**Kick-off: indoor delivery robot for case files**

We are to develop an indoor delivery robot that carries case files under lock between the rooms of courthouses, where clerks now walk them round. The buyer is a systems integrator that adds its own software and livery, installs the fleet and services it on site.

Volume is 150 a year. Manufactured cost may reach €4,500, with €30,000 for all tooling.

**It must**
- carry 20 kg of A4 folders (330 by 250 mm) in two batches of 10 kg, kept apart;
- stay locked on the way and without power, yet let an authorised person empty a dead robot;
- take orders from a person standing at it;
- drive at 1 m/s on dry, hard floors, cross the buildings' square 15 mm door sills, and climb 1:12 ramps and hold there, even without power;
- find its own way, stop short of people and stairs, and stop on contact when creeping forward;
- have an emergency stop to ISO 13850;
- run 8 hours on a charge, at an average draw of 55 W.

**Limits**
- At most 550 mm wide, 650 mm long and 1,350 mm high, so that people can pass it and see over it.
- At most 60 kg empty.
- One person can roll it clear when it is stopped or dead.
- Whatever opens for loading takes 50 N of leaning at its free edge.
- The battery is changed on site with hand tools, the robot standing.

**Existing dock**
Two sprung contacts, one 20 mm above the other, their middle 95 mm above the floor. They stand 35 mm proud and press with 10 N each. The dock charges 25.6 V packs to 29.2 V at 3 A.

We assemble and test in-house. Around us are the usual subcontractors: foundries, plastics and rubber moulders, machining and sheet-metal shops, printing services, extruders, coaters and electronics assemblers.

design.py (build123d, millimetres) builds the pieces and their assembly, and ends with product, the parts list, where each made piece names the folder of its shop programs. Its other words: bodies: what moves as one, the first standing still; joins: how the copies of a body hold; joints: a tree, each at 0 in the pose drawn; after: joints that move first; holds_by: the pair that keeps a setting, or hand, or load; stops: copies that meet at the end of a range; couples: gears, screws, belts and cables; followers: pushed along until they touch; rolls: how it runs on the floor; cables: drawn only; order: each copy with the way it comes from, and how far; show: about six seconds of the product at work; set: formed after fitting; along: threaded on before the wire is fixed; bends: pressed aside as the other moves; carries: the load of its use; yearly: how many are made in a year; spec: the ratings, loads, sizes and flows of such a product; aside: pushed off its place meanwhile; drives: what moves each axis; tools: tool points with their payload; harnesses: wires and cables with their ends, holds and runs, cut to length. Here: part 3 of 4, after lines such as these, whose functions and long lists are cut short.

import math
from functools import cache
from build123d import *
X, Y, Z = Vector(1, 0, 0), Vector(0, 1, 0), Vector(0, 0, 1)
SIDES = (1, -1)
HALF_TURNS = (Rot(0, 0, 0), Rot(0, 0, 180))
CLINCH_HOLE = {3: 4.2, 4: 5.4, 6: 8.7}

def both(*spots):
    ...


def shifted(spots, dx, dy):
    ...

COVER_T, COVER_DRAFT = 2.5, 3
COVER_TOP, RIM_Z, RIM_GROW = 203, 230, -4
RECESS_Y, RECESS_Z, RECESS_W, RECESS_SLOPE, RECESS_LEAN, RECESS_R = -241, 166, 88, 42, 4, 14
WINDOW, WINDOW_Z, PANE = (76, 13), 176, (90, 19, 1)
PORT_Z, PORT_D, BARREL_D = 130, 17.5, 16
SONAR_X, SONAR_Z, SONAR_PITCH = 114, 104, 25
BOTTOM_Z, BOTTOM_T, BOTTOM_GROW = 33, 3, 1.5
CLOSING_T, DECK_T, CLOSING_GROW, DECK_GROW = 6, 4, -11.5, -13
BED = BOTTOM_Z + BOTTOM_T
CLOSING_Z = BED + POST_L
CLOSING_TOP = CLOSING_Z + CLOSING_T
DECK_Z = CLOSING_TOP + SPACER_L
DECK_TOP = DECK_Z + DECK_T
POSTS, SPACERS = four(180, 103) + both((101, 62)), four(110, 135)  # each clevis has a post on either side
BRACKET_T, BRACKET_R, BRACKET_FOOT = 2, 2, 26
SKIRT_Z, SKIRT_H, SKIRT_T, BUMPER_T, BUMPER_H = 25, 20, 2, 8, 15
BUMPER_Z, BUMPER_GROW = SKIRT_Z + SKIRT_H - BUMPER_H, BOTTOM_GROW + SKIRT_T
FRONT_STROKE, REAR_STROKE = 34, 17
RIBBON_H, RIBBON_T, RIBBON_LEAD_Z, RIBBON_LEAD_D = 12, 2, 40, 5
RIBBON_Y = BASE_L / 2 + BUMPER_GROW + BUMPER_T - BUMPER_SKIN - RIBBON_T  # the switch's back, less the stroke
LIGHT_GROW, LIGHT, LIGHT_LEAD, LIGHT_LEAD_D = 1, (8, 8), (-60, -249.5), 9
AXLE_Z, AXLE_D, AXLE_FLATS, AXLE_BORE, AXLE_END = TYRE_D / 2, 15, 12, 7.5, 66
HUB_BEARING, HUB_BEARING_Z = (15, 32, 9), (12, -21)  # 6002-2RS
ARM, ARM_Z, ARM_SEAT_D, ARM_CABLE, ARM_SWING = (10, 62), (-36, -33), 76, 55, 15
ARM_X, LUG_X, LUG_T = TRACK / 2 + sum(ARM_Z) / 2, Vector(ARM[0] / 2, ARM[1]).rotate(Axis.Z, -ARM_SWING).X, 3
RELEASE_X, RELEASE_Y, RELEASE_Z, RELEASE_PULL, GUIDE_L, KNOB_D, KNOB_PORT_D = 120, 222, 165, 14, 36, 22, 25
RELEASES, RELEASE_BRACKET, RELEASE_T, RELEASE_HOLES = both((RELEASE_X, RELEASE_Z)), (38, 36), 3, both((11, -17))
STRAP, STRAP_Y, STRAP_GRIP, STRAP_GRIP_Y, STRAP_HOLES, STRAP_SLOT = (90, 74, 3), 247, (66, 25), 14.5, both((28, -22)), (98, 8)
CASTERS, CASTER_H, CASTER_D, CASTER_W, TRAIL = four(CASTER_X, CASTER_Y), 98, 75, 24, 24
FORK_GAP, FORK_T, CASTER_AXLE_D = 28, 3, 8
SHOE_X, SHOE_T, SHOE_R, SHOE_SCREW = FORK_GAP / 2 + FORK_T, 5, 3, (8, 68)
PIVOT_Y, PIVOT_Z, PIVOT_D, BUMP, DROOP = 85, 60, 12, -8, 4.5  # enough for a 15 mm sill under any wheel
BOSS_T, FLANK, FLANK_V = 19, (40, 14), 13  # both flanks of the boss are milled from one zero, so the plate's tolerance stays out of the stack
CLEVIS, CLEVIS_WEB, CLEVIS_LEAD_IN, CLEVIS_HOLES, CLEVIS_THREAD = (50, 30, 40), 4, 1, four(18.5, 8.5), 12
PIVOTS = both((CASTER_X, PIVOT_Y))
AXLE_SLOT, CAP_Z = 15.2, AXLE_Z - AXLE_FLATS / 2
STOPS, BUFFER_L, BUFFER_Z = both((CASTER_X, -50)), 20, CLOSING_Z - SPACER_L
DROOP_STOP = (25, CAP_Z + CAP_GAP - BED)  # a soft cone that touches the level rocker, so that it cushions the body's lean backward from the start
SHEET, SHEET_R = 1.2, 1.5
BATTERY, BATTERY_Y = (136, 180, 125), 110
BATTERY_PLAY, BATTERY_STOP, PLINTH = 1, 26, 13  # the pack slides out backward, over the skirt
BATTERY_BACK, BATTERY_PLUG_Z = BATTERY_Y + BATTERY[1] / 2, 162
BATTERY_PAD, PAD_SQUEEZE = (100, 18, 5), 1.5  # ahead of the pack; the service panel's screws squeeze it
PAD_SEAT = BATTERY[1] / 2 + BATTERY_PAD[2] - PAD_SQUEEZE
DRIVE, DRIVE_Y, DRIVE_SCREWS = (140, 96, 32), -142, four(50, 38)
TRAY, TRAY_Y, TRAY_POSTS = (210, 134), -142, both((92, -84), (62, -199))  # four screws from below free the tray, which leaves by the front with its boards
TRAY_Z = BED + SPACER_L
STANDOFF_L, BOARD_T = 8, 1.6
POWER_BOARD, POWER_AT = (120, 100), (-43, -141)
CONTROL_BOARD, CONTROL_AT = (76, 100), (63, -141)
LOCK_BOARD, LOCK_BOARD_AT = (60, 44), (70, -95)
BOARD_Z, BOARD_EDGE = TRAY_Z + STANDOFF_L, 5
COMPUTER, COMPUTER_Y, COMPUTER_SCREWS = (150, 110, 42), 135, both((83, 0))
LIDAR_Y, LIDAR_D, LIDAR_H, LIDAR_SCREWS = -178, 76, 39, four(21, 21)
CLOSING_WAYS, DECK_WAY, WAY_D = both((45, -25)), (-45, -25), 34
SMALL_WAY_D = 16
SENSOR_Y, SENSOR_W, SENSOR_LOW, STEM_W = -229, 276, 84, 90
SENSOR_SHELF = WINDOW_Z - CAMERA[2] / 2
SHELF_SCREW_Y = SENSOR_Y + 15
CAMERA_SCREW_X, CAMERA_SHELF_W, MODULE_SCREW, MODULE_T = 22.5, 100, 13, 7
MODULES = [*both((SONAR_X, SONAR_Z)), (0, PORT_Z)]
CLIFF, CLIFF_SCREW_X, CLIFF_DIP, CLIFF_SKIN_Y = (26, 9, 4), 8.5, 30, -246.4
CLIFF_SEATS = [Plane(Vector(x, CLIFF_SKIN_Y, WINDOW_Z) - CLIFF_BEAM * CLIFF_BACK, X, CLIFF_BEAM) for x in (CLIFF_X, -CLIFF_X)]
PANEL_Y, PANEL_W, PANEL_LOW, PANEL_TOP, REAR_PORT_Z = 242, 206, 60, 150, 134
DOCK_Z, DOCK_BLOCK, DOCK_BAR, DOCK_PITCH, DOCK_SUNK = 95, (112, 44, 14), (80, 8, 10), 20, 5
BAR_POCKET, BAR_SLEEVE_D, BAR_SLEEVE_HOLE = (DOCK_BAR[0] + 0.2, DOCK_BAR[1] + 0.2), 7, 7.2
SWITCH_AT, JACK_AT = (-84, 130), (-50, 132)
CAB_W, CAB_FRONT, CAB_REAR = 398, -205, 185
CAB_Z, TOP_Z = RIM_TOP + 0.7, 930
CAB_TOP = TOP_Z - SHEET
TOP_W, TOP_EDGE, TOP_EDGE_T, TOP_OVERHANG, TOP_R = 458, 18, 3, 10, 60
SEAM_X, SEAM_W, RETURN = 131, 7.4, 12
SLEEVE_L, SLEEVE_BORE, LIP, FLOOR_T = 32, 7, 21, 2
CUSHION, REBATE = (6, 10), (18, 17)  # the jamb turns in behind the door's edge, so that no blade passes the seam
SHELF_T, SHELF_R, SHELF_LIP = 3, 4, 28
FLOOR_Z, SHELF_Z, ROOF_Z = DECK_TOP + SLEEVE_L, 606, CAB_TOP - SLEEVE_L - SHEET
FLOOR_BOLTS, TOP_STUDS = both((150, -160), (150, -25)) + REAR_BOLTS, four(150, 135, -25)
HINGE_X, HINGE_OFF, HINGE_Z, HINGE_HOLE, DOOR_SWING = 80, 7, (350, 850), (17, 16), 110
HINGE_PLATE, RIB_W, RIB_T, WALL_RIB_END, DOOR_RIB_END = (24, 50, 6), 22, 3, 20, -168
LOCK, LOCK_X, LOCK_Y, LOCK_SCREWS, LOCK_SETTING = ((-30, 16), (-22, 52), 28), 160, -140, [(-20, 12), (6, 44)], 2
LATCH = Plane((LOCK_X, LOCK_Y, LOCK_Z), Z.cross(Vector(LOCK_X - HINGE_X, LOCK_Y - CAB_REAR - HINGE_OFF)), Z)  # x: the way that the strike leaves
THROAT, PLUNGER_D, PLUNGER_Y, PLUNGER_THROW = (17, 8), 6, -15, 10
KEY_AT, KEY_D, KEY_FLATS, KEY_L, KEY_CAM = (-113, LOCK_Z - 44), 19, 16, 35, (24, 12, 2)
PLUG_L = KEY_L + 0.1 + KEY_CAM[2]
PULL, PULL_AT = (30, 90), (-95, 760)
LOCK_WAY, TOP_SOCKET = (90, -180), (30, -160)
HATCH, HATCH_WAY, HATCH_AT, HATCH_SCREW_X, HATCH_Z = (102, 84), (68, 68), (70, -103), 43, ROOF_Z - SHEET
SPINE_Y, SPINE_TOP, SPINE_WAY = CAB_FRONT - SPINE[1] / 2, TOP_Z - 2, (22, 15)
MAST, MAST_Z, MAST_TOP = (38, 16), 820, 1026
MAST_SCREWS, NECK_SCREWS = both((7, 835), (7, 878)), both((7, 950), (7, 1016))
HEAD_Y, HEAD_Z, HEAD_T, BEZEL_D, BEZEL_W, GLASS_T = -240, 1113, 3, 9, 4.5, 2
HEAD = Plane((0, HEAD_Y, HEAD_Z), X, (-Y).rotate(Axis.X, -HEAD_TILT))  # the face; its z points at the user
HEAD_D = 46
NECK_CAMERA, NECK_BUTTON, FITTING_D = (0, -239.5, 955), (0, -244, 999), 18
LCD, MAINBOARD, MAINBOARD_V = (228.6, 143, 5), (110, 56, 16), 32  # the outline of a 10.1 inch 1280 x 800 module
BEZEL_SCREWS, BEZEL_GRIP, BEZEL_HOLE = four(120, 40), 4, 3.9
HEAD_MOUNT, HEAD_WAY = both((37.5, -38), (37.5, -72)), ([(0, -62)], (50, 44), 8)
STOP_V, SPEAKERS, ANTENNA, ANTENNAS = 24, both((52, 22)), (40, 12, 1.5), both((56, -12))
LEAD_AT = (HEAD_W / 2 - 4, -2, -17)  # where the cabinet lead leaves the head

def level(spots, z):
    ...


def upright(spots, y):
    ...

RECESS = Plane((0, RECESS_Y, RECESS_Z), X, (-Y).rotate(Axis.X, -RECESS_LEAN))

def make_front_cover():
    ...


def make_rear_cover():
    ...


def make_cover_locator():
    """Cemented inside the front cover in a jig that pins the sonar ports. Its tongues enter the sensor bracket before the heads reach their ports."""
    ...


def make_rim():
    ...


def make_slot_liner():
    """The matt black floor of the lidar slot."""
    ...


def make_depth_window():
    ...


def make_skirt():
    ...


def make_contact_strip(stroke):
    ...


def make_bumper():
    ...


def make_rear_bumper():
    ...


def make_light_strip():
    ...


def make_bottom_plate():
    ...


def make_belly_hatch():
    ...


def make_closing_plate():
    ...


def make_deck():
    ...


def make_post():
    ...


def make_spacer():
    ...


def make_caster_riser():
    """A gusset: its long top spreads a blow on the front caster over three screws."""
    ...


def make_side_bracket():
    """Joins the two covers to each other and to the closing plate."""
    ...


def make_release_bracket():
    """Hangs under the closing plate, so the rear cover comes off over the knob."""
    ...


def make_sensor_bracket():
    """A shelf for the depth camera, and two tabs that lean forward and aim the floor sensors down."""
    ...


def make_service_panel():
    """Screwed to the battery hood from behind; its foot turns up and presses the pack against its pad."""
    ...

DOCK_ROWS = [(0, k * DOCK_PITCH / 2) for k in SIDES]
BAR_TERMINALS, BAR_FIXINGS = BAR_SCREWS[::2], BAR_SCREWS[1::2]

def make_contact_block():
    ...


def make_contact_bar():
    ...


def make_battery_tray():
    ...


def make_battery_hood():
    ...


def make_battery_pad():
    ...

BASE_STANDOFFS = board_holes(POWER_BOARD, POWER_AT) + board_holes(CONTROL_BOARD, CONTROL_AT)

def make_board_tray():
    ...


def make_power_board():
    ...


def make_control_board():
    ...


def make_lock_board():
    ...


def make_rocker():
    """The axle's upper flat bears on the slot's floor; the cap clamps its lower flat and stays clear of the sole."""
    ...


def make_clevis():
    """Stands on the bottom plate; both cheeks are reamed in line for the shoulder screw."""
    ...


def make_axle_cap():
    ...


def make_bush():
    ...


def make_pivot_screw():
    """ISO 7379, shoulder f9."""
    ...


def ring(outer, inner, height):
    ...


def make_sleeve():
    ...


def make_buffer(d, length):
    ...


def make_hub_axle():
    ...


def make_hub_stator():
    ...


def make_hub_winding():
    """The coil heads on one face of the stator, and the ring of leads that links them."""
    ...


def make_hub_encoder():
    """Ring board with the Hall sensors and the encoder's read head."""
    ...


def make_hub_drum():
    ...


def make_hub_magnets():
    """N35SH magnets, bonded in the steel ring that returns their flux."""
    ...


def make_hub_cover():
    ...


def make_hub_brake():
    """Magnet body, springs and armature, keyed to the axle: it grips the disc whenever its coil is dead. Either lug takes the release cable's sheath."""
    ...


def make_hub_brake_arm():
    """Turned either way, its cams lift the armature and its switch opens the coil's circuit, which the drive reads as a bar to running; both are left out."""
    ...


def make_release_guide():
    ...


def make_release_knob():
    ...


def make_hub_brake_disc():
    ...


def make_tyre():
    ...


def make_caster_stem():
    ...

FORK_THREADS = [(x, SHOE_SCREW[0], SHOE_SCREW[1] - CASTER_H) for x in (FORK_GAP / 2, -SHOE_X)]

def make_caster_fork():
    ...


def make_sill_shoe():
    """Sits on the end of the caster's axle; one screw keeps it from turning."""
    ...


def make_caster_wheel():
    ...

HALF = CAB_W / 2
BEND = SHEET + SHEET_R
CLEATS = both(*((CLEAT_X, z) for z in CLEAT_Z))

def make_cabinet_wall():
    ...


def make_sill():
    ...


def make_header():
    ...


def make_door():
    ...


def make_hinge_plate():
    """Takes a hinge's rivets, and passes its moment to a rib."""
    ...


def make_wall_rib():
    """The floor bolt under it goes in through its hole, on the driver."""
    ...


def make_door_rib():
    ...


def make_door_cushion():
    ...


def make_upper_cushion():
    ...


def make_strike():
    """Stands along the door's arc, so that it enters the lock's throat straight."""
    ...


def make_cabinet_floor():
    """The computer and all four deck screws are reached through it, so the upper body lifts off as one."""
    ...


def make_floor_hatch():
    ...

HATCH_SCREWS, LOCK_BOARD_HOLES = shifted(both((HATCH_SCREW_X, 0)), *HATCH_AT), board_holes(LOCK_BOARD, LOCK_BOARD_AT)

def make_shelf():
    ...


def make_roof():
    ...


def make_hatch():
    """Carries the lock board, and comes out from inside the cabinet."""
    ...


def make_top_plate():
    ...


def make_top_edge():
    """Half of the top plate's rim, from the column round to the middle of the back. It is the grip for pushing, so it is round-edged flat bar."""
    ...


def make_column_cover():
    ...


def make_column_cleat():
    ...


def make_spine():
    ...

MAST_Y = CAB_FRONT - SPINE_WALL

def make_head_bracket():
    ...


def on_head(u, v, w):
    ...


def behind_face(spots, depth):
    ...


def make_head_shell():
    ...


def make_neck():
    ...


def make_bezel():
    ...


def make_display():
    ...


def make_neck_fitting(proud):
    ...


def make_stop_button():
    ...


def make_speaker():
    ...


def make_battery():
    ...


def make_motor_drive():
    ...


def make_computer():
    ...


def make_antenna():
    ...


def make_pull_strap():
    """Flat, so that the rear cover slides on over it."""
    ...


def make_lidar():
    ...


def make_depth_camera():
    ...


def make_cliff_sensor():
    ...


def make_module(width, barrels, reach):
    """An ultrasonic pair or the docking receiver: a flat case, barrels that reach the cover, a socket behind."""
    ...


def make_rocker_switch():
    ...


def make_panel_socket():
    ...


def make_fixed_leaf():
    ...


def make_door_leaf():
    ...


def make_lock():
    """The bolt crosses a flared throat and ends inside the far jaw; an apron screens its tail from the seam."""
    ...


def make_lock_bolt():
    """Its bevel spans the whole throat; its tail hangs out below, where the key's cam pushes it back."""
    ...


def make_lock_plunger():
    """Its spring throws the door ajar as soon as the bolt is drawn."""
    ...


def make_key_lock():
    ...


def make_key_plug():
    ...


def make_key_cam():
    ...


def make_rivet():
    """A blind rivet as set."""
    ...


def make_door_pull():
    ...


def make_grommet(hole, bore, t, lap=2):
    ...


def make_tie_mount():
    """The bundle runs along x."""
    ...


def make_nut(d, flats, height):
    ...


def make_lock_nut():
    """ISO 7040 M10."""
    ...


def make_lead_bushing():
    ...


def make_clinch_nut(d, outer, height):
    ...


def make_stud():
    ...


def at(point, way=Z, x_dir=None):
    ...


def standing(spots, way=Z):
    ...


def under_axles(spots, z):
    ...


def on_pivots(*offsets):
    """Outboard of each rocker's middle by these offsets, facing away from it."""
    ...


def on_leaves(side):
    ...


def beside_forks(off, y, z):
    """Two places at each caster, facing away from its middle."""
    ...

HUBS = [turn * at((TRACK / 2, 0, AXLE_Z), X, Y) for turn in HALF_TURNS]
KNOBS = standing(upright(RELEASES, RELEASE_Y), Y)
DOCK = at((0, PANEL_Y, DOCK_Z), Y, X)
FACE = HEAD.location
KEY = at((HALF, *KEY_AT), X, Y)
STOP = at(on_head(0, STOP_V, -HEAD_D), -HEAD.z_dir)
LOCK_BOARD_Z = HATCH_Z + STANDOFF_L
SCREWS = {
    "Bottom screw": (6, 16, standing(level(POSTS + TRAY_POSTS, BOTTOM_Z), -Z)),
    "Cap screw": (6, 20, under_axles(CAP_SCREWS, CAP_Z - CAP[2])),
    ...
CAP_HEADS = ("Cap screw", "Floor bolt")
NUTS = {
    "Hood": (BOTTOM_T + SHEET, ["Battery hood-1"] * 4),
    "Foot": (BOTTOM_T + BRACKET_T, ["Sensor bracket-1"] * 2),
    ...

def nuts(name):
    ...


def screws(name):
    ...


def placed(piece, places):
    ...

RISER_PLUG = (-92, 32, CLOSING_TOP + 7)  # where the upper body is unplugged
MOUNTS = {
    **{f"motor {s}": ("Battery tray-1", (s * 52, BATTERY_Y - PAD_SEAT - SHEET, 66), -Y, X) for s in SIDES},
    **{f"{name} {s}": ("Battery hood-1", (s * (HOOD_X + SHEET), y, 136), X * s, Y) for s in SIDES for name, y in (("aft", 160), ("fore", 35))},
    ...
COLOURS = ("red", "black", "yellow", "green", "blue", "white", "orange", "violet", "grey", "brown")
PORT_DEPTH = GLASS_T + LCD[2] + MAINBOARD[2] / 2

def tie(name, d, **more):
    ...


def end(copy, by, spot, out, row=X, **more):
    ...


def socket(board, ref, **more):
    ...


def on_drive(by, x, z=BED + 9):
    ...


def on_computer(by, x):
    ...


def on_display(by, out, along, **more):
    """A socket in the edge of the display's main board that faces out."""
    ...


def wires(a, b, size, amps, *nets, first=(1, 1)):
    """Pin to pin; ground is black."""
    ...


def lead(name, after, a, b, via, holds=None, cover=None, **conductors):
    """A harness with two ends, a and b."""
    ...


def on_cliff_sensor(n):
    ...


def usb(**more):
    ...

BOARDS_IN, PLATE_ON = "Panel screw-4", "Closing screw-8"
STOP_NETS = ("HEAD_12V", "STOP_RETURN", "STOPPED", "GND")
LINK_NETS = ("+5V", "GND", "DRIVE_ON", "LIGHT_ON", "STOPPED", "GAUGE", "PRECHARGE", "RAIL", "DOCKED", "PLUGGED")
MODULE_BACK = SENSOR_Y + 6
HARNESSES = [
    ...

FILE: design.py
    {"name": "Battery lead", "after": BOARDS_IN,
     "ends": {"pack": end("Battery-1", "XT60", (36, BATTERY_BACK, BATTERY_PLUG_Z), Y), "bms": end("Battery-1", "JST XH 2", (56, BATTERY_BACK, BATTERY_PLUG_Z), Y),
              "j1": socket("Power", "J1", keyed="male; the drive's is female"), "j12": socket("Control", "J12", keyed="label")},
     "holds": {"t": tie("pack aft", 9.6), "u": tie("pack fore", 9.6), "v": tie("battery", 9.2, after=PLATE_ON)},
     "runs": [["pack", 125, (57, 234, 162), (79, 210, 162), "t", 127, "u", 146, (68, 2, 164), (25, -5, 168), (-1, -22, 176), "v", 76, (-5, -88, 172), "j1"],
              {"via": ["bms", 80, (66, 215, 162), (77, 198, 162), "t"], "cover": "twisted"}, {"via": ["u", 180, (86, -20, 162), (82, -95, 152), "j12"], "cover": "twisted"}],
     "wires": wires("pack", "j1", "AWG12 silicone", 14, "GND", "VBAT") + wires("bms", "j12", "AWG26", 0.05, "CAN_H", "CAN_L")},
    lead("Drive power", BOARDS_IN, socket("Power", "J2", keyed="female; the battery's is male"), on_drive("XT60", 0),
         [215, (-52, -78, 158), (-30, -48, 125), (-4, -40, 66)], wires=wires("a", "b", "AWG14 silicone", 12, "GND", "VDRIVE")),
    lead("Drive CAN", BOARDS_IN, socket("Control", "J2", keyed="label"), on_drive("JST PH 4", 20, BED + 18), [140, (39, -85, 135), (30, -62, 100), (22, -68, 64)],
         cover="twisted", wires=wires("a", "b", "AWG26", 0.05, "CAN_H", "CAN_L", "GND", "STOPPED")),
    lead("Board link", BOARDS_IN, socket("Power", "J7"), socket("Control", "J1"), [65, (19, -156, 142)],
         wires=wires("a", "b", "AWG26", 0.3, *LINK_NETS)),
    {"name": "Right sensors", "after": BOARDS_IN,
     "ends": {"sonar": end("Ultrasonic pair-2", "JST PH 4", (-SONAR_X, MODULE_BACK, SONAR_Z), Y), "floor": on_cliff_sensor(2),
              "j4": socket("Control", "J4", keyed="label"), "j6": socket("Control", "J6", keyed="label")},
     "holds": {"t": tie("sensors", 3.2), "y": {"at": (20, -198, 152), "along": X}},
     "runs": [["sonar", 120, (-110, -203, 118), (-85, -210, 148), "t"], ["floor", 80, (-72, -232, 180), (-70, -220, 160), "t"], {"via": ["t", 68, "y"], "cover": "tape"}, ["y", 50, "j4"], ["y", 60, "j6"]],
     "wires": wires("sonar", "j4", "AWG26", 0.02, "+5V", "PING_R", "ECHO_R", "GND") + wires("floor", "j6", "AWG26", 0.06, "+5V", "FLOOR_R", "GND")},
    lead("Left sonar", BOARDS_IN, end("Ultrasonic pair-1", "JST PH 4", (SONAR_X, MODULE_BACK, SONAR_Z), Y), socket("Control", "J5", keyed="label"),
         [85, (110, -202, 118), (94, -190, 136)], wires=wires("a", "b", "AWG26", 0.02, "+5V", "PING_L", "ECHO_L", "GND")),
    lead("Left floor sensor", BOARDS_IN, on_cliff_sensor(1), socket("Control", "J7", keyed="label"),
         [130, (70, -230, 180), (70, -195, 162)], wires=wires("a", "b", "AWG26", 0.06, "+5V", "FLOOR_L", "GND")),
    lead("Dock receiver", BOARDS_IN, end("Dock receiver-1", "JST PH 3", (0, MODULE_BACK, PORT_Z), Y), socket("Control", "J8", keyed="label"),
         [95, (18, -204, 132), (52, -196, 136)], wires=wires("a", "b", "AWG26", 0.02, "+5V", "DOCK", "GND")),
    lead("Front contact strip", BOARDS_IN, end("Contact strip-1", "lead", (0, -RIBBON_Y - FRONT_STROKE, RIBBON_LEAD_Z), Y), socket("Control", "J9", fitted_in_place=True),
         [168, (0, -260, 40), (18, -243, 42), (56, -230, 52), "t", 125, (80, -210, 142), (98, -178, 146)], {"t": tie("skirt 1", 2.5)}, "sleeve", wires=wires("a", "b", "AWG26", 0.01, "BUMP_FRONT", "GND")),
    lead("Rear contact strip", BOARDS_IN, end("Rear contact strip-1", "lead", (0, RIBBON_Y + REAR_STROKE, RIBBON_LEAD_Z), -Y), socket("Control", "J10", fitted_in_place=True, keyed="label"),
         [234, (0, 262, 40), (18, 250, 41), (60, 244, 42), (79, 224, 52), (79, 205, 88), (77, 188, 109), "t", 127, "u", 165, (80, -70, 140)],
         {"t": tie("strip aft", 2.5), "u": tie("strip fore", 2.5)}, "sleeve", wires=wires("a", "b", "AWG26", 0.01, "BUMP_REAR", "GND")),
    lead("Rear receiver", BOARDS_IN, end("Rear receiver-1", "JST PH 3", (0, PANEL_Y - 6, REAR_PORT_Z), -Y, Z), socket("Control", "J13", keyed="label"),
         [150, (14, 220, 135), (62, 216, 138), (77, 195, 138), "t", 127, "u", 200, (88, -60, 140), (94, -120, 140)],
         {"t": tie("aft 1", 2), "u": tie("fore 1", 2)}, wires=wires("a", "b", "AWG26", 0.02, "+5V", "DOCK_REAR", "GND")),
    lead("Light", BOARDS_IN, end("Light strip-1", "lead", (*LIGHT_LEAD, BOTTOM_Z), Z), socket("Power", "J6", fitted_in_place=True),
         [80, (-64, -236, 56), "t", 80, (-78, -203, 135)], {"t": tie("skirt -1", 2.5)}, "sleeve", wires=wires("a", "b", "AWG26", 0.6, "LIGHT_12V", "LIGHT")),
    {"name": "Service panel", "after": "Socket nut-1",
     "ends": {"j3": socket("Power", "J3", after=BOARDS_IN),
              **{name: end(f"Bar screw-{n}", "ring M4", SCREWS["Bar screw"][2][n - 1].position, -X, -Y) for name, n in (("plus", 3), ("minus", 1))},
              "jack": end("Charging socket-1", "solder", *upright([JACK_AT], PANEL_Y - 13), -Y, pitch=4),
              "switch": end("Power switch-1", "spade 4.8", *upright([SWITCH_AT], PANEL_Y - 14), -Y, pitch=7)},
     "holds": {"t": tie("aft -1", 5.5, after=BOARDS_IN), "u": tie("fore -1", 5.5, after=BOARDS_IN)},
     "runs": [["plus", 156, (-10, 226, 105), (-68, 212, 120), "t"], ["minus", 162, (-10, 226, 88), (-70, 212, 112), "t"], ["jack", 89, (-62, 210, 134), (-77, 200, 136), "t"], ["switch", 60, "t"],
              {"via": ["t", 127, "u", 160, (-80, -70, 152), "j3"], "cover": "braid"}],
     "wires": [["CHARGE", "plus.1", "j3.1", "AWG20 red", 3], ["GND", "minus.1", "j3.2", "AWG20 black", 3]]
     + wires("jack", "j3", "AWG20", 3, "JACK", "GND", first=(1, 3)) + wires("switch", "j3", "AWG20", 2, "SWITCH", "+24V", first=(1, 5))},
    lead("Computer power", PLATE_ON, socket("Power", "J4"), on_computer("barrel", -55),
         [90, (-94, -134, 168), "t", 192, (-74, -55, 174), (-53, -24, 190), (-55, 5, 210)], {"t": tie("computer", 3)}, wires=wires("a", "b", "AWG22", 1.3, "COMPUTER_12V", "GND")),
    lead("Control USB", PLATE_ON, socket("Control", "J3", keyed="label"), on_computer("USB-A", 48), [210, (60, -82, 150), (53, -40, 164), (51, -24, 190), (49, 5, 213)],
         cables=usb(cores=[["USB_DM", "2", "2", "white", 0.01], ["USB_DP", "3", "3", "green", 0.01], ["GND", "4", "4", "black", 0.01]])),
    lead("Depth camera", PLATE_ON, end("Depth camera-1", "USB-C", (30, SHELF_SCREW_Y + 8, WINDOW_Z), Y), on_computer("USB-A", 24),
         [85, "t", 185, (32, -52, 172), (39, -25, 190), (32, 8, 213)], {"t": tie("camera", 3.5)}, cables=usb()),
    lead("Lidar", PLATE_ON, end("Lidar-1", "lead", (0, LIDAR_Y + LIDAR_D / 2, CLOSING_TOP + 7), Y), on_computer("USB-A", 0), [75, "t", 135], {"t": tie("lidar", 3.5)}, cables=usb()),
    lead("Riser feed", PLATE_ON, socket("Power", "J5"), {"by": "Micro-Fit 2x3", "at": RISER_PLUG, "out": -Y, "row": X, "mates": "Riser.feed"},
         [125, (-50, -168, 165), "t", 205, (-36, -52, 172), (-40, -30, 192), (-58, -38, 216), (-86, -38, 206), "u", 34], {"t": tie("riser", 4), "u": tie("feed", 4)}, "braid",
         wires=wires("a", "b", "AWG22", 1.5, "HEAD_12V", "GND") + wires("a", "b", "AWG24", 0.1, *STOP_NETS, first=(3, 3))),

    {"name": "Riser", "after": "Rim screw-6",
     "ends": {"feed": {"by": "Micro-Fit 2x3", "at": RISER_PLUG, "out": Y, "row": X, "mates": "Riser feed.b"},
              "computer": on_computer("RJ45", -28), "data": on_display("RJ45", -X, 12), "power": on_display("JST XH 2", X, -18),
              "stop": end("Stop button-1", "JST XH 4", on_head(0, STOP_V - 11, 15 - HEAD_D), -HEAD.y_dir)},
     "holds": {"deck": tie("deck", 6.5), "mast": tie("mast", 6.5, after=f"Tie mount-{len(MOUNTS)}")},
     "runs": [{"via": ["feed", 330, (-90, 62, 220), (-75, 30, 238), (-46, -22, 240), (-40, -30, 258), (-32, -58, 276), "deck"], "cover": "braid"},
              ["computer", 260, (-38, 12, 220), (-49, -20, 256), (-42, -58, 280), "deck"],
              {"via": ["deck", 750, (0, -204, 274), (0, -223, 310), (0, -220, 600), "mast"], "cover": "braid"},
              ["mast", 275, (-4, -218, 1005), on_head(-22, -48, -24), on_head(-72, -36, -18), on_head(-100, -6, -16), "data"],
              ["mast", 250, (5, -216, 1005), on_head(22, -45, -24), on_head(66, -24, -16), on_head(78, 4, -15), "power"],
              {"via": ["mast", 210, (1, -214, 1005), on_head(4, -50, -34), on_head(26, -28, -32), on_head(6, -8, -31), "stop"], "cover": "sleeve"}],
     "wires": wires("feed", "power", "AWG22", 1.5, "HEAD_12V", "GND") + wires("feed", "stop", "AWG24", 0.1, *STOP_NETS, first=(3, 1)),
     "cables": [{"kind": "Cat6 slim patch cable", "d": 3.8, "from": "computer", "to": "data"}]},
    lead("Neck camera", "Head screw-4", end("Neck camera-1", "lead", Vector(NECK_CAMERA) + (-4, 11, 7), Z), on_display("JST GH 4", -Y, -42),
         [200, (-13, -228, 1000), on_head(-14, -62, -20), on_head(-52, -52, -12), on_head(-52, -18, -11)], cover="twisted", wires=wires("a", "b", "AWG28", 0.1, "CAM_5V", "CAM_DM", "CAM_DP", "GND")),
    lead("Neck button", "Head screw-4", end("Neck button-1", "lead", Vector(NECK_BUTTON) + (0, 11, 8), Z), on_display("JST GH 2", -Y, 42),
         [150, on_head(12, -64, -18), on_head(52, -52, -12), on_head(50, -16, -11)], wires=wires("a", "b", "AWG28", 0.01, "CALL", "GND")),
    *[lead(f"Speaker {n}", "Head screw-4", end(f"Speaker-{n}", "lead", on_head(u, v + 11, 7 - HEAD_D), HEAD.y_dir), on_display("JST GH 2", Y, -s * 10, keyed="label"),
           [120, on_head(s * 72, 56, -28), on_head(s * 52, 74, -18), on_head(s * 22, 77, -15)], wires=wires("a", "b", "AWG28", 0.4, f"SPEAKER_{n}+", f"SPEAKER_{n}-"))
      for n, (u, v), s in zip((1, 2), SPEAKERS, SIDES)],
    *[lead(f"Antenna {n}", "Head screw-4", end(f"Antenna-{n}", "lead", on_head(u + s * 12, v + ANTENNA[1] / 2, HEAD_T + 1 - HEAD_D), HEAD.y_dir),
           end("Display-1", "U.FL", on_head(s * 46, 40, -PORT_DEPTH - MAINBOARD[2] / 2), -HEAD.z_dir, HEAD.y_dir, exit=X * s, keyed="label"),
           [95, on_head(s * 82, 6, -34), on_head(s * 86, 30, -28)], cables=[{"kind": "coax 1.13", "d": 1.13, "from": "a", "to": "b"}])
      for n, (u, v), s in zip((1, 2), ANTENNAS, SIDES)],
    lead("Cabinet lead", "Head screw-4", on_display("JST PH 4", X, 16, fitted_in_place=True), end("Cabinet socket-1", "M8 4", (*TOP_SOCKET, TOP_Z + 2), Z),
         [110, on_head(92, 42, -17), on_head(100, 12, -18), "g", 292, (164, -218, 1114), (178, -212, 1094), (136, -196, 1050), (62, -168, 1010)],
         {"g": {"by": "Lead grommet-1", "at": on_head(*LEAD_AT) - X * HEAD_T / 2, "along": X}},
         cables=[{"kind": "4x0.2 black cable, two twisted pairs", "d": 4, "from": "a", "to": "b",
                  "cores": [[net, str(k), str(k), colour, 0.6] for k, (net, colour) in enumerate(zip(("HEAD_12V", "GND", "RS485_A", "RS485_B"), COLOURS), 1)]}]),
    lead("Cabinet socket", "Sleeve-10", end("Cabinet socket-1", "lead", (TOP_SOCKET[0] - 3.3, TOP_SOCKET[1], TOP_Z - 11), -X, Y), socket("Lock", "J1", keyed="label"),
         [115, (2, -150, 914), (18, -134, 909), (48, -136, 908)], wires=wires("a", "b", "AWG26", 0.6, "HEAD_12V", "GND", "RS485_A", "RS485_B")),
    lead("Lock", "Board screw-12", end("Lock-1", "lead", LATCH.from_local_coords((LOCK[0][0], 30, 0)), -LATCH.x_dir, LATCH.y_dir), socket("Lock", "J2", keyed="label"),
         [150, (100, -150, SHELF_Z - 24), (*LOCK_WAY, SHELF_Z), "t", 196, "u", 145, (*LOCK_WAY, ROOF_Z), (86, -165, 914)], {"t": tie("low", 3), "u": tie("high", 3)},
         "sleeve", wires=wires("a", "b", "AWG26", 0.6, "+12V", "COIL", "SHUT", "GND")),
]


if __name__ == "__main__":
    spacer, sleeve, standoff = make_spacer(), make_sleeve(), ring(CLINCH_HOLE[3], 3, STANDOFF_L)
    bearings = [hub * Pos(0, 0, z) for hub in HUBS for z in HUB_BEARING_Z]
    hinges = [(HINGE_X, CAB_REAR + HINGE_OFF, z) for z in HINGE_Z]
    seam = Pos(SEAM_X + CUSHION[0] / 2, CAB_FRONT + BEND + CUSHION[1] / 2)
    assembly = Compound(children=[
        Pos(0, 0, BOTTOM_Z) * make_bottom_plate(),  # Bottom plate-1
        *placed(make_skirt(), [turn * Pos(0, 0, SKIRT_Z) for turn in HALF_TURNS]),  # Skirt
        Pos(0, 0, BOTTOM_Z - SHEET) * make_belly_hatch(),  # Belly hatch-1
        Pos(0, 0, BUMPER_Z) * make_contact_strip(FRONT_STROKE),  # Contact strip-1
        Pos(0, 0, BUMPER_Z) * Rot(0, 0, 180) * make_contact_strip(REAR_STROKE),  # Rear contact strip-1
        Pos(0, 0, BUMPER_Z) * make_bumper(),  # Bumper-1
        Pos(0, 0, BUMPER_Z) * Rot(0, 0, 180) * make_rear_bumper(),  # Rear bumper-1
        Pos(0, 0, BOTTOM_Z) * make_light_strip(),  # Light strip-1
        *placed(make_post(), level(POSTS, BED)),  # Post
        *placed(spacer, level(TRAY_POSTS, BED) + level(SPACERS, CLOSING_TOP) + level(STOPS, BUFFER_Z)),  # Spacer
        Pos(0, 0, CLOSING_Z) * make_closing_plate(),  # Closing plate-1
        Pos(0, 0, DECK_Z) * make_deck(),  # Deck-1
        *placed(make_side_bracket(), HALF_TURNS),  # Side bracket
        Pos() * make_front_cover(),  # Front cover-1
        Pos() * make_cover_locator(),  # Cover locator-1
        Pos() * make_rear_cover(),  # Rear cover-1
        Pos() * make_rim(),  # Rim-1
        Pos(0, 0, COVER_TOP) * make_slot_liner(),  # Slot liner-1
        RECESS.location * Pos(0, WINDOW_Z - RECESS_Z + 2, -COVER_T - PANE[2]) * make_depth_window(),  # Depth window-1

        *placed(make_clevis(), level(PIVOTS, BED)),  # Clevis
        *placed(make_rocker(), level(PIVOTS, PIVOT_Z)),  # Rocker
        *placed(make_bush(), on_pivots(BOSS_T / 2, -BOSS_T / 2)),  # Bush
        *placed(make_pivot_screw(), on_pivots(CLEVIS[0] / 2)),  # Pivot screw
        *placed(make_lock_nut(), on_pivots(-CLEVIS[0] / 2)),  # Pivot nut
        *placed(make_axle_cap(), under_axles([(0, 0)], CAP_Z)),  # Axle cap
        *placed(make_buffer(16, BUFFER_L), level(STOPS, BUFFER_Z)),  # Bump stop
        *placed(make_buffer(*DROOP_STOP), standing(level(STOPS, BED), -Z)),  # Droop stop
        *placed(make_clinch_nut(6, 11, 4), standing(level(STOPS, BOTTOM_Z), -Z)),  # Droop nut
        *placed(make_hub_axle(), HUBS),  # Hub axle
        *placed(make_hub_stator(), HUBS),  # Hub stator
        *placed(make_hub_winding(), [hub * Pos(0, 0, z) for hub in HUBS for z in (10, -14)]),  # Hub winding
        *placed(make_hub_encoder(), [hub * Pos(0, 0, 9) for hub in HUBS]),  # Hub encoder
        *placed(ring(20.4, HUB_BEARING[0], HUB_BEARING[2]), bearings),  # Hub bearing inner
        *placed(ring(HUB_BEARING[1], 20.5, HUB_BEARING[2]), bearings),  # Hub bearing outer
        *placed(make_hub_drum(), HUBS),  # Hub drum
        *placed(make_hub_magnets(), HUBS),  # Hub magnets
        *placed(make_hub_cover(), HUBS),  # Hub cover
        *placed(make_hub_brake(), HUBS),  # Hub brake
        *placed(make_hub_brake_arm(), HUBS),  # Hub brake arm
        *placed(make_hub_brake_disc(), HUBS),  # Hub brake disc
        *placed(make_tyre(), HUBS),  # Tyre
        *placed(make_release_bracket(), [(x, RELEASE_Y, CLOSING_Z) for x, _ in RELEASES]),  # Release bracket
        *placed(make_release_guide(), KNOBS),  # Release guide
        *placed(make_release_knob(), KNOBS),  # Release knob
        *placed(make_nut(10, 14, 4), standing(upright(RELEASES, RELEASE_Y - RELEASE_T), -Y)),  # Release nut
        *placed(make_caster_riser(), [Pos(p) * Rot(0, 0, 180) for p in level(CASTERS[2:], CASTER_H)]),  # Caster riser
        *placed(make_caster_stem(), level(CASTERS, CASTER_H)),  # Caster stem
        *placed(make_caster_fork(), level(CASTERS, CASTER_H)),  # Caster fork
        *placed(make_caster_wheel(), standing(level(shifted(CASTERS, 0, TRAIL), CASTER_D / 2), X)),  # Caster wheel
        *placed(make_sill_shoe(), [p.position for p in beside_forks(SHOE_X + SHOE_T / 2, 0, 0)]),  # Sill shoe

        Pos(0, BATTERY_Y, BED + PLINTH) * make_battery_tray(),  # Battery tray-1
        Pos(0, BATTERY_Y, BED + PLINTH + SHEET) * make_battery(),  # Battery-1
        Pos(0, BATTERY_Y, BED) * make_battery_hood(),  # Battery hood-1
        at((0, BATTERY_Y - PAD_SEAT, BED + PLINTH + BATTERY_STOP - 1 - BATTERY_PAD[1] / 2), Y, X) * make_battery_pad(),  # Battery pad-1
        Pos(0, DRIVE_Y, BED) * make_motor_drive(),  # Motor drive-1
        Pos(0, 0, TRAY_Z) * make_board_tray(),  # Board tray-1
        *placed(standoff, level(BASE_STANDOFFS, TRAY_Z) + level(LOCK_BOARD_HOLES, HATCH_Z)),  # Standoff
        Pos(*POWER_AT, BOARD_Z) * make_power_board(),  # Power board-1
        Pos(*CONTROL_AT, BOARD_Z) * make_control_board(),  # Control board-1
        Pos(0, COMPUTER_Y, CLOSING_TOP) * make_computer(),  # Computer-1
        Pos(0, STRAP_Y, CLOSING_TOP) * make_pull_strap(),  # Pull strap-1
        Pos(0, LIDAR_Y, CLOSING_TOP) * make_lidar(),  # Lidar-1
        Pos() * make_sensor_bracket(),  # Sensor bracket-1
        Pos(0, SHELF_SCREW_Y, SENSOR_SHELF) * make_depth_camera(),  # Depth camera-1
        *placed(make_cliff_sensor(), [seat.location for seat in CLIFF_SEATS]),  # Cliff sensor
        *placed(make_module(46, both((SONAR_PITCH / 2, 0)), 17), [at(p, -Y, X) for p in upright(MODULES[:2], SENSOR_Y)]),  # Ultrasonic pair
        at((0, SENSOR_Y, PORT_Z), -Y, X) * make_module(24, [(0, 0)], 24),  # Dock receiver-1
        Pos() * make_service_panel(),  # Service panel-1
        at((0, PANEL_Y, REAR_PORT_Z), Y, Z) * make_module(24, [(0, 0)], 11),  # Rear receiver-1
        DOCK * make_contact_block(),  # Contact block-1
        *placed(make_contact_bar(), [DOCK * Pos(*row, DOCK_BLOCK[2] - DOCK_SUNK) for row in DOCK_ROWS]),  # Contact bar
        *placed(ring(BAR_SLEEVE_D, 4.3, DOCK_BLOCK[2] - DOCK_SUNK), [DOCK * Pos(*spot) for spot in BAR_TERMINALS]),  # Bar sleeve
        at(*upright([SWITCH_AT], PANEL_Y), Y, X) * make_rocker_switch(),  # Power switch-1
        at(*upright([JACK_AT], PANEL_Y), Y) * make_panel_socket(),  # Charging socket-1
        Pos(*TOP_SOCKET, TOP_Z) * make_panel_socket(),  # Cabinet socket-1
        *placed(make_nut(8, 13, 4), [at(*upright([JACK_AT], PANEL_Y - BRACKET_T), -Y), at((*TOP_SOCKET, CAB_TOP), -Z)]),  # Socket nut
        *placed(make_grommet(WAY_D, WAY_D - 4, CLOSING_T), level(CLOSING_WAYS, CLOSING_Z)),  # Plate grommet
        Pos(*DECK_WAY, DECK_Z) * make_grommet(WAY_D, WAY_D - 4, DECK_T),  # Deck grommet-1
        Pos(*LOCK_WAY, SHELF_Z) * make_grommet(SMALL_WAY_D, SMALL_WAY_D - 3, SHELF_T),  # Shelf grommet-1
        Pos(*LOCK_WAY, ROOF_Z) * make_grommet(SMALL_WAY_D, SMALL_WAY_D - 3, SHEET),  # Sheet grommet-1
        Pos(*LIGHT_LEAD, BOTTOM_Z) * make_lead_bushing(),  # Lead bushing-1
        *placed(make_tie_mount(), [at(spot, out, along) for _, spot, out, along in MOUNTS.values()]),  # Tie mount

        Pos() * make_cabinet_wall(),  # Cabinet wall-1
        Pos() * make_sill(),  # Sill-1
        Pos() * make_header(),  # Header-1
        Pos(0, 0, FLOOR_Z) * make_cabinet_floor(),  # Cabinet floor-1
        Pos(0, 0, FLOOR_Z + FLOOR_T) * make_floor_hatch(),  # Floor hatch-1
        Pos(0, 0, SHELF_Z) * make_shelf(),  # Shelf-1
        Pos(0, 0, ROOF_Z) * make_roof(),  # Roof-1
        Pos(0, 0, CAB_TOP) * make_top_plate(),  # Top plate-1
        *placed(make_top_edge(), [Pos(0, 0, TOP_Z + (TOP_EDGE_T - TOP_EDGE) / 2) * Rot(0, turn, 0) for turn in (0, 180)]),  # Top edge
        *placed(sleeve, level(FLOOR_BOLTS, DECK_TOP) + level(TOP_STUDS, ROOF_Z + SHEET)),  # Sleeve
        *placed(make_clinch_nut(6, 11, 4), standing(level(FLOOR_BOLTS, DECK_Z), -Z)),  # Deck nut
        Pos(0, 0, HATCH_Z) * make_hatch(),  # Hatch-1
        *placed(make_wall_rib(), [(0, 0, z - RIB_T / 2) for z in HINGE_Z]),  # Wall rib
        *placed(make_door_rib(), [(0, 0, z - RIB_T / 2) for z in HINGE_Z]),  # Door rib
        *placed(make_hinge_plate(), [at((HINGE_X - s * HINGE_HOLE[0], CAB_REAR - SHEET, z), -Y, X) for s in SIDES for z in HINGE_Z]),  # Hinge plate
        *placed(make_stud(), standing(level(TOP_STUDS, TOP_Z), -Z)),  # Top stud
        *placed(make_nut(5, 8, 4.7), standing(level(TOP_STUDS, ROOF_Z), -Z)),  # Top nut
        Pos() * make_door(),  # Door-1
        LATCH.location * make_strike(),  # Strike-1
        KEY * make_key_lock(),  # Key lock-1
        KEY * make_key_plug(),  # Key plug-1
        KEY * Pos(0, 0, KEY_CAM[2] - PLUG_L) * make_key_cam(),  # Key cam-1
        KEY * Pos(0, 0, -SHEET - 3) * make_nut(KEY_D, 22, 3),  # Key nut-1
        at((HALF, *PULL_AT), X, Y) * make_door_pull(),  # Door pull-1
        seam * make_door_cushion(),  # Door cushion-1
        seam * make_upper_cushion(),  # Upper cushion-1
        *placed(make_fixed_leaf(), hinges),  # Fixed leaf
        *placed(make_door_leaf(), hinges),  # Door leaf
        *placed(make_rivet(), on_leaves(1) + on_leaves(-1)),  # Hinge rivet
        LATCH.location * make_lock(),  # Lock-1
        LATCH.location * make_lock_bolt(),  # Lock bolt-1
        LATCH.location * at((0, PLUNGER_Y, 0), X) * make_lock_plunger(),  # Lock plunger-1
        Pos(*LOCK_BOARD_AT, LOCK_BOARD_Z) * make_lock_board(),  # Lock board-1

        Pos(0, SPINE_Y, DECK_TOP) * make_spine(),  # Spine-1
        Pos(0, CAB_FRONT, CAB_Z) * make_column_cover(),  # Column cover-1
        *placed(make_column_cleat(), [Pos(0, CAB_FRONT, z) * Rot(0, 180 * (x < 0), 0) for x, z in CLEATS]),  # Column cleat
        *placed(ring(5, 4, -6), standing(upright(CLEATS, CAB_FRONT), Y)),  # Cleat insert
        Pos(0, MAST_Y, MAST_Z) * make_head_bracket(),  # Head bracket-1
        *placed(make_clinch_nut(4, 7.9, 2), standing(upright(MAST_SCREWS + NECK_SCREWS, MAST_Y - BRACKET_T), -Y)),  # Mast nut
        Pos() * make_neck(),  # Neck-1
        *placed(ring(5, 4, -6), standing(behind_face(HEAD_MOUNT, HEAD_D), HEAD.z_dir)),  # Neck insert
        FACE * make_head_shell(),  # Head shell-1
        FACE * make_bezel(),  # Bezel-1
        *placed(ring(4, 3, -4), standing(behind_face(BEZEL_SCREWS, BEZEL_D), -HEAD.z_dir)),  # Bezel insert
        FACE * make_display(),  # Display-1
        at(NECK_CAMERA, -Y) * make_neck_fitting(2.5),  # Neck camera-1
        at(NECK_BUTTON, -Y) * make_neck_fitting(6),  # Neck button-1
        *placed(make_nut(16, 19, 3), standing([Vector(p) + Y * 4 for p in (NECK_CAMERA, NECK_BUTTON)], Y)),  # Neck nut
        STOP * make_stop_button(),  # Stop button-1
        STOP * Pos(0, 0, -HEAD_T - 5) * make_nut(22, 26, 5),  # Stop nut-1
        *placed(make_speaker(), [FACE * Pos(*spot, HEAD_T - HEAD_D) for spot in SPEAKERS]),  # Speaker
        *placed(make_antenna(), [FACE * Pos(*spot, HEAD_T - HEAD_D) for spot in ANTENNAS]),  # Antenna
        at(on_head(*LEAD_AT), -X) * make_grommet(7, 4, HEAD_T, 1.5),  # Lead grommet-1

        *nuts("Hood"),  # Hood nut
        *nuts("Foot"),  # Foot nut
        *nuts("Panel"),  # Panel nut
        *nuts("Bracket"),  # Bracket nut
        *nuts("Cover"),  # Cover nut
        *nuts("Shelf"),  # Shelf nut
        *nuts("Bay"),  # Bay nut
        *nuts("Hatch"),  # Hatch nut
        *screws("Bottom screw"),  # Bottom screw
        *screws("Cap screw"),  # Cap screw
        *screws("Clevis screw"),  # Clevis screw
        *screws("Shoe screw"),  # Shoe screw
        *screws("Belly screw"),  # Belly screw
        *screws("Release screw"),  # Release screw
        *screws("Drive screw"),  # Drive screw
        *screws("Hood screw"),  # Hood screw
        *screws("Foot screw"),  # Foot screw
        *screws("Module screw"),  # Module screw
        *screws("Camera screw"),  # Camera screw
        *screws("Cliff screw"),  # Cliff screw
        *screws("Receiver screw"),  # Receiver screw
        *screws("Panel screw"),  # Panel screw
        *screws("Bar screw"),  # Bar screw
        *screws("Block screw"),  # Block screw
        *screws("Tray screw"),  # Tray screw
        *screws("Board screw"),  # Board screw
        *screws("Riser screw"),  # Riser screw
        *screws("Spacer screw"),  # Spacer screw
        *screws("Closing screw"),  # Closing screw
        *screws("Bracket screw"),  # Bracket screw
        *screws("Lidar screw"),  # Lidar screw
        *screws("Computer screw"),  # Computer screw
        *screws("Strap screw"),  # Strap screw
        *screws("Spine screw"),  # Spine screw
        *screws("Deck screw"),  # Deck screw
        *screws("Rim screw"),  # Rim screw
        *screws("Floor bolt"),  # Floor bolt
        *screws("Shelf screw"),  # Shelf screw
        *screws("Lock screw"),  # Lock screw
        *screws("Bay screw"),  # Bay screw
        *screws("Hatch screw"),  # Hatch screw
        *screws("Cam screw"),  # Cam screw
        *screws("Mast screw"),  # Mast screw
        *screws("Column screw"),  # Column screw
        *screws("Neck screw"),  # Neck screw
        *screws("Head screw"),  # Head screw
        *screws("Bezel screw"),  # Bezel screw
        *screws("Cover screw"),  # Cover screw
    ])


# ---------------------------------------------------------------- the product

def copies(name, last=None, first=1):
    return [f"{name}-{k}" for k in range(first, (last or len(SCREWS[name][2])) + 1)]


def put(names, way=None, travel=40):
    step = {"put": [names] if isinstance(names, str) else names}
    return step | {"from": list(way), "travel": travel} if way else step


def fasten(name, last=None, first=1, via=None):
    """Screws go in along their axis; via is the way by which they reach a place inside the cabinet or the chassis."""
    _, length, places = SCREWS[name]
    names, way = copies(name, last, first), Plane(places[first - 1]).z_dir
    return put(names) | {"path": [list(way * (length + 8)), list(via)]} if via else put(names, way, length + 8)


def made(name, material, finish, **more):
    return {name: {"folder": name.lower().replace(" ", "_"), "material": material, "finish": finish, **more}}


def bought(name, unit, material, finish, grams, threads=()):
    return {name: {"bought": unit, "material": material, "finish": finish, "grams": grams} | ({"threads": threads} if threads else {})}


def threads(d, pitch, spots, way, male=False):
    return [{"male": male, "d": d, "pitch": pitch, "from": list(Vector(p)), "to": list(Vector(p) + way)} for p in spots]


def hub_fixed(n):
    return [f"Hub {part}-{n}" for part in ("axle", "stator", "encoder", "brake")] + copies("Hub winding", 2 * n, 2 * n - 1) + copies("Hub bearing inner", 2 * n, 2 * n - 1)


def hub_turning(n):
    return [f"Hub {part}-{n}" for part in ("drum", "magnets", "cover", "brake disc")] + [f"Tyre-{n}"] + copies("Hub bearing outer", 2 * n, 2 * n - 1)


def caster(n):
    shoes = [step for k, s in zip((2 * n - 1, 2 * n), SIDES) for step in (put(f"Sill shoe-{k}", X * s), fasten("Shoe screw", k, k))]
    return {"group": f"caster {n}", "steps": [put([f"Caster {part}-{n}" for part in ("stem", "fork", "wheel")]), *shoes]}


def release_cables(side, s):
    """The sheath runs from the knob's guide to the brake's rear lug; the wire in it, from the knob to the arm."""
    x, z, ahead = s * ARM_X, AXLE_Z + ARM_CABLE, [0, -1, 0]
    sheath = [["frame", [s * RELEASE_X, RELEASE_Y - GUIDE_L, RELEASE_Z], ahead], [f"{side} rocker", [x, LUG_X + LUG_T, z], ahead]]
    wire = [[f"{side} knob", [s * RELEASE_X, RELEASE_Y - RELEASE_PULL - 4, RELEASE_Z], ahead], *sheath, [f"{side} brake arm", [x, ARM[0] / 2, z], ahead]]
    return [{"d": 5, "finish": BLACK, "through": sheath}, {"d": 1.5, "finish": "steel", "through": wire}]


STEEL, ALU, ALU_SHEET = "steel DC01", "aluminium 6061-T6", "aluminium 5052-H32"
WHITE, WHITE_ABS, BLACK = "#e0e3e4 paint", "#f2f0ec plastic", "black plastic"
HUB = "brushless hub servo motor 6 inch, 24 V 150 W, 3.5 N m, Hall sensors and 1024-line encoder, spring-applied brake 4 N m 24 V 7 W with hand release arm, 6002-2RS bearings, IP65"
CASTER = "swivel castor 75 x 24 polyurethane, M10 stem, ball races, fork tapped M4 for a guard, 60 kg"
RELEASE = "twist-lock pull knob with Bowden cable, M10 x 1 panel guide, 14 mm travel"
RIBBON = "ribbon switch 12 x 2, {} long, closes at 3 N, self-adhesive, normally open, 8k2 end resistor, with lead"
HINGE = "torque hinge 50 x 50, 0.5 N m, with 110 degree stop"
SOLENOID = "solenoid locker lock 12 V 0.6 A, enclosed sprung bolt, 10 mm throw, with door switch, screened release tail and 7 N push-out plunger"
CAM_LOCK = "keyed cam lock 19 x 35, quarter turn"
RIBS = [(f"{name} rib-{n}", skin) for name, skin in (("Wall", "Cabinet wall-1"), ("Door", "Door-1")) for n in (1, 2)]
DOORWAY = Vector(300, 150, 0)
WHEELS = {1: "left", 2: "right"}  # as the robot drives

product = {
    "name": "Indoor file delivery robot",
    "yearly": 150,
    "pieces": {
        **made("Bottom plate", "mild steel S235", "black paint"),
        **made("Belly hatch", STEEL, "black paint"),
        **made("Skirt", STEEL, "black paint"),
        **made("Bumper", "rubber EPDM", "#4b4f4e rubber"),
        **made("Rear bumper", "rubber EPDM", "#4b4f4e rubber"),
        **made("Post", ALU, "aluminium"),
        **made("Spacer", ALU, "black anodised aluminium"),
        **made("Caster riser", ALU, "aluminium"),
        **made("Closing plate", ALU_SHEET, "black anodised aluminium"),
        **made("Deck", ALU_SHEET, "black anodised aluminium"),
        **made("Side bracket", STEEL, "zinc steel"),
        **made("Front cover", "ABS", WHITE_ABS),
        **made("Cover locator", "ABS", WHITE_ABS),
        **made("Rear cover", "ABS", WHITE_ABS),
        **made("Rim", "ABS", WHITE_ABS),
        **made("Slot liner", "ABS", BLACK),
        **made("Depth window", "acrylic", "#120a0c plastic"),  # infrared-clear black
        **made("Rocker", ALU, "aluminium"),
        **made("Clevis", ALU, "aluminium"),
        **made("Axle cap", ALU, "aluminium"),
        **made("Sill shoe", "acetal (POM)", BLACK),
        **made("Release bracket", STEEL, "zinc steel"),
        **made("Battery tray", STEEL, "black paint"),
        **made("Battery hood", STEEL, "black paint"),
        **made("Battery pad", "foam", "black foam"),
        **made("Board tray", STEEL, "zinc steel"),
        **made("Sensor bracket", STEEL, "black paint"),
        **made("Service panel", STEEL, "black paint"),
        **made("Contact block", "acetal (POM)", BLACK),
        **made("Contact bar", "brass C360", "nickel"),
        **made("Power board", "FR4", "green"),
        **made("Control board", "FR4", "green"),
        **made("Lock board", "FR4", "green"),
        **made("Cabinet wall", STEEL, WHITE),
        **made("Sill", STEEL, WHITE),
        **made("Header", STEEL, WHITE),
        **made("Cabinet floor", STEEL, WHITE),
        **made("Floor hatch", STEEL, WHITE),
        **made("Shelf", ALU_SHEET, "black anodised aluminium"),
        **made("Roof", STEEL, WHITE),
        **made("Top plate", STEEL, "#a9afae paint"),
        **made("Top edge", "mild steel S235", "#a9afae paint"),
        **made("Door", STEEL, WHITE),
        **made("Hatch", STEEL, WHITE),
        **made("Hinge plate", "mild steel S235", WHITE),
        **made("Wall rib", "mild steel S235", WHITE),
        **made("Door rib", "mild steel S235", WHITE),
        **made("Strike", STEEL, WHITE),
        **made("Door cushion", "foam", "black foam"),
        **made("Upper cushion", "foam", "black foam"),
        **made("Sleeve", ALU, "aluminium"),
        **made("Spine", "aluminium 6063-T6", "aluminium"),
        **made("Column cover", "ABS", WHITE_ABS),
        **made("Column cleat", "ABS", WHITE_ABS),
        **made("Head bracket", STEEL, "zinc steel"),
        **made("Neck", "PA12", "#f2f0ec paint"),
        **made("Head shell", "PA12", "#f2f0ec paint"),
        **made("Bezel", "PA12", "#d9d9d7 paint"),

        **bought("Hub axle", HUB, "steel", "steel", 115),
        **bought("Hub stator", HUB, "steel", "steel", 570),
        **bought("Hub winding", HUB, "copper", "copper", 100),
        **bought("Hub encoder", HUB, "FR4", "green plastic", 10),
        **bought("Hub bearing inner", HUB, "steel", "steel", 10),
        **bought("Hub bearing outer", HUB, "steel", "steel", 22),
        **bought("Hub drum", HUB, "aluminium", "black paint", 520),
        **bought("Hub magnets", HUB, "steel", "nickel", 220),
        **bought("Hub cover", HUB, "aluminium", "aluminium", 140),
        **bought("Hub brake", HUB, "steel", "zinc steel", 520),
        **bought("Hub brake arm", HUB, "steel", "zinc steel", 25),
        **bought("Hub brake disc", HUB, "steel", "steel", 45),
        **bought("Tyre", HUB, "rubber", "black rubber", 320),
        **bought("Release guide", RELEASE, "steel", "zinc steel", 17, threads(10, 1, [(0, 0, 0)], Z * -20, True)),
        **bought("Release knob", RELEASE, "aluminium", "yellow paint", 20),
        **bought("Release nut", "panel nut M10 x 1", "steel", "zinc steel", 3, threads(10, 1, [(0, 0, 0)], Z * 4)),

        **bought("Caster stem", CASTER, "steel", "zinc steel", 100, threads(10, 1.5, [(0, 0, 0)], Z * 15, True)),
        **bought("Caster fork", CASTER, "steel", "zinc steel", 145, threads(4, 0.7, FORK_THREADS, X * FORK_T)),
        **bought("Caster wheel", CASTER, "PA6", "dark grey plastic", 140),
        **bought("Bump stop", "rubber buffer 16 x 20, M6 stud", "rubber", "black rubber", 8, threads(6, 1, [(0, 0, 0)], Z * 10, True)),
        **bought("Droop stop", "progressive cellular polyurethane buffer 25 x 34, M6 stud, 30 N at 7 mm, 75 N at 11 mm", "foam", "black foam", 12, threads(6, 1, [(0, 0, 0)], Z * 10, True)),
        **bought("Bush", "flanged sintered bronze bush 12 x 16 x 10, oil filled", "sintered bronze", "bronze", 8),
        **bought("Pivot screw", "shoulder screw ISO 7379 12 x 50, M10, hardened and ground", "steel", "blackened steel", 70, threads(10, 1.5, [(0, 0, -CLEVIS[0])], Z * -16, True)),
        "Pivot nut": {"bought": "ISO7040 M10"},
        "Droop nut": {"bought": "CLINCH M6"},
        **bought("Contact strip", RIBBON.format(940), "PVC", BLACK, 32),
        **bought("Rear contact strip", RIBBON.format(905), "PVC", BLACK, 31),
        **bought("Light strip", "blue LED strip in silicone 8 x 8, side-bending, 12 V 7 W, self-adhesive", "silicone", "#35d8ff plastic", 120),
        **bought("Battery", "LiFePO4 battery pack 25.6 V 20 Ah with 40 A protection board (BMS), thermistor, coulomb counter on CAN, XT60 socket and pull strap", "PVC", "#1f6fd0 plastic", 5000),
        **bought("Motor drive", "two-channel hub servo drive 24 V, 15 A a channel, 30 A peak, CAN, stop input, two brake outputs, 31 V braking chopper", "aluminium", "black anodised aluminium", 450, threads(4, 0.7, DRIVE_SCREWS, Z * 8)),
        **bought("Computer", "fanless navigation computer 12 V 15 W", "aluminium", "black anodised aluminium", 800),
        **bought("Pull strap", "flat pull strap 90 x 74 x 3, PVC-coated polyester belting, with hand hole and two eyelets for M4", "PVC", BLACK, 19),
        **bought("Antenna", "self-adhesive Wi-Fi and 4G antenna 40 x 12, with U.FL lead", "FR4", BLACK, 2),
        **bought("Lidar", "single-plane lidar 905 nm, 25 m, USB 5 V 2 W", "PC", BLACK, 190, threads(3, 0.5, LIDAR_SCREWS, Z * 6)),
        **bought("Depth camera", "stereo depth camera, USB 5 V 2 W", "aluminium", "dark grey paint", 72, threads(3, 0.5, both((CAMERA_SCREW_X, 0)), Z * 6)),
        **bought("Cliff sensor", "time-of-flight floor sensor, 4 x 4 zones over 40 degrees, 2 m, 60 Hz, serial output, 5 V 0.3 W, with lead", "ABS", BLACK, 3,
                 threads(3, 0.5, both((CLIFF_SCREW_X, 0)), Z * CLIFF[2])),
        **bought("Ultrasonic pair", "ultrasonic ranger, two 16 mm heads, 5 V 0.1 W", "ABS", BLACK, 18, threads(3, 0.5, [(0, k * MODULE_SCREW) for k in SIDES], Z * 6)),
        **bought("Dock receiver", "infrared docking receiver 5 V 0.05 W", "PC", BLACK, 10, threads(3, 0.5, [(0, k * MODULE_SCREW) for k in SIDES], Z * 6)),
        **bought("Rear receiver", "infrared docking receiver, left and right eye, 5 V 0.05 W", "PC", BLACK, 8, threads(3, 0.5, [(0, k * MODULE_SCREW) for k in SIDES], Z * 6)),
        **bought("Display", "10.1 inch Android touch panel 1280 x 800 with bonded cover glass, Wi-Fi and 4G, 12 V 10 W", "glass", "#07070c plastic", 560),
        **bought("Neck camera", "panel camera M16, USB 5 V 0.5 W", "aluminium", BLACK, 14, threads(16, 1, [(0, 0, 0)], Z * -10, True)),
        **bought("Neck button", "push button M16, blue, 24 V 1 A", "PC", "#1f6fd0 plastic", 10, threads(16, 1, [(0, 0, 0)], Z * -10, True)),
        **bought("Neck nut", "panel nut M16 x 1", "brass", "nickel", 3, threads(16, 1, [(0, 0, 0)], Z * 3)),
        **bought("Stop button", "emergency stop button 22 mm, short body, latching, 2 NC, 24 V 3 A", "PA6", "#c8201a plastic", 30, threads(22, 1, [(0, 0, 0)], Z * -12, True)),
        **bought("Stop nut", "panel nut M22 x 1", "PA6", BLACK, 2, threads(22, 1, [(0, 0, 0)], Z * 5)),
        **bought("Speaker", "box speaker 34 x 22, 8 ohm 2 W, self-adhesive", "ABS", BLACK, 9),
        **bought("Fixed leaf", HINGE, "zinc", "chrome", 70),
        **bought("Door leaf", HINGE, "zinc", "chrome", 50),
        **bought("Lock", SOLENOID, "steel", "zinc steel", 190, threads(4, 0.7, level(LOCK_SCREWS, LOCK[2] / 2), Z * -7)),
        **bought("Lock bolt", SOLENOID, "steel", "steel", 25),
        **bought("Lock plunger", SOLENOID, "steel", "steel", 10),
        **bought("Key lock", CAM_LOCK, "zinc", "chrome", 38, threads(KEY_D, 1, [(0, 0, 0)], Z * -KEY_L, True)),
        **bought("Key plug", CAM_LOCK, "brass", "chrome", 32, threads(4, 0.7, [(0, 0, -PLUG_L)], Z * 8)),
        **bought("Key cam", "straight cam 24 for a cam lock", "steel", "zinc steel", 5),
        **bought("Key nut", "panel nut M19 x 1", "steel", "zinc steel", 3, threads(KEY_D, 1, [(0, 0, 0)], Z * 3)),
        "Hinge rivet": {"bought": "blind rivet ISO 15983 4 x 18", "material": "stainless steel 304", "finish": "stainless steel", "grams": 2, "set": True},
        **bought("Door pull", "snap-in flush pull 90 x 30", "ABS", "light grey plastic", 11),
        **bought("Plate grommet", "open grommet, 34 hole, 6 panel", "rubber", "black rubber", 3),
        **bought("Deck grommet", "open grommet, 34 hole, 4 panel", "rubber", "black rubber", 3),
        **bought("Shelf grommet", "open grommet, 16 hole, 3 panel", "rubber", "black rubber", 1),
        **bought("Sheet grommet", "open grommet, 16 hole, 1.2 panel", "rubber", "black rubber", 1),
        **bought("Lead grommet", "strain relief grommet, 7 hole, 4 cable", "rubber", "black rubber", 0.5),
        **bought("Bar sleeve", "brass spacer 7 x 4.3 x 9, nickel plated", "brass", "nickel", 1.8),
        **bought("Lead bushing", "push-in cable bushing, 9 hole, 3 panel", "PA6", BLACK, 0.2),
        **bought("Tie mount", "self-adhesive cable tie mount 13 x 13", "PA6", "white plastic", 0.4),
        "Power switch": {"bought": "SWITCH rocker"},
        "Charging socket": {"bought": "JACK 5.5x2.1"},
        **bought("Cabinet socket", "M8 panel socket, 4 pins, 30 V 3 A, with leads", "brass", "nickel", 4, threads(8, 1, [(0, 0, 0)], Z * -8, True)),
        "Socket nut": {"bought": "ISO4035 M8x1"},
        "Standoff": {"bought": "STANDOFF M3x8"},
        "Deck nut": {"bought": "CLINCH M6"},
        **{f"{name} nut": {"bought": "CLINCH M4"} for name in NUTS},
        "Mast nut": {"bought": "CLINCH M4"},
        "Top stud": {"bought": "STUD M5x40"},
        "Top nut": {"bought": "ISO4032 M5"},  # with thread-locking compound
        "Cleat insert": {"bought": "INSERT M4x6"},
        "Neck insert": {"bought": "INSERT M4x6"},
        "Bezel insert": {"bought": "INSERT M3x4"},
        **{name: {"bought": f"{'ISO4762' if name in CAP_HEADS else 'ISO7380'} M{d}x{length}", "finish": "stainless steel"} for name, (d, length, _) in SCREWS.items()},
    },
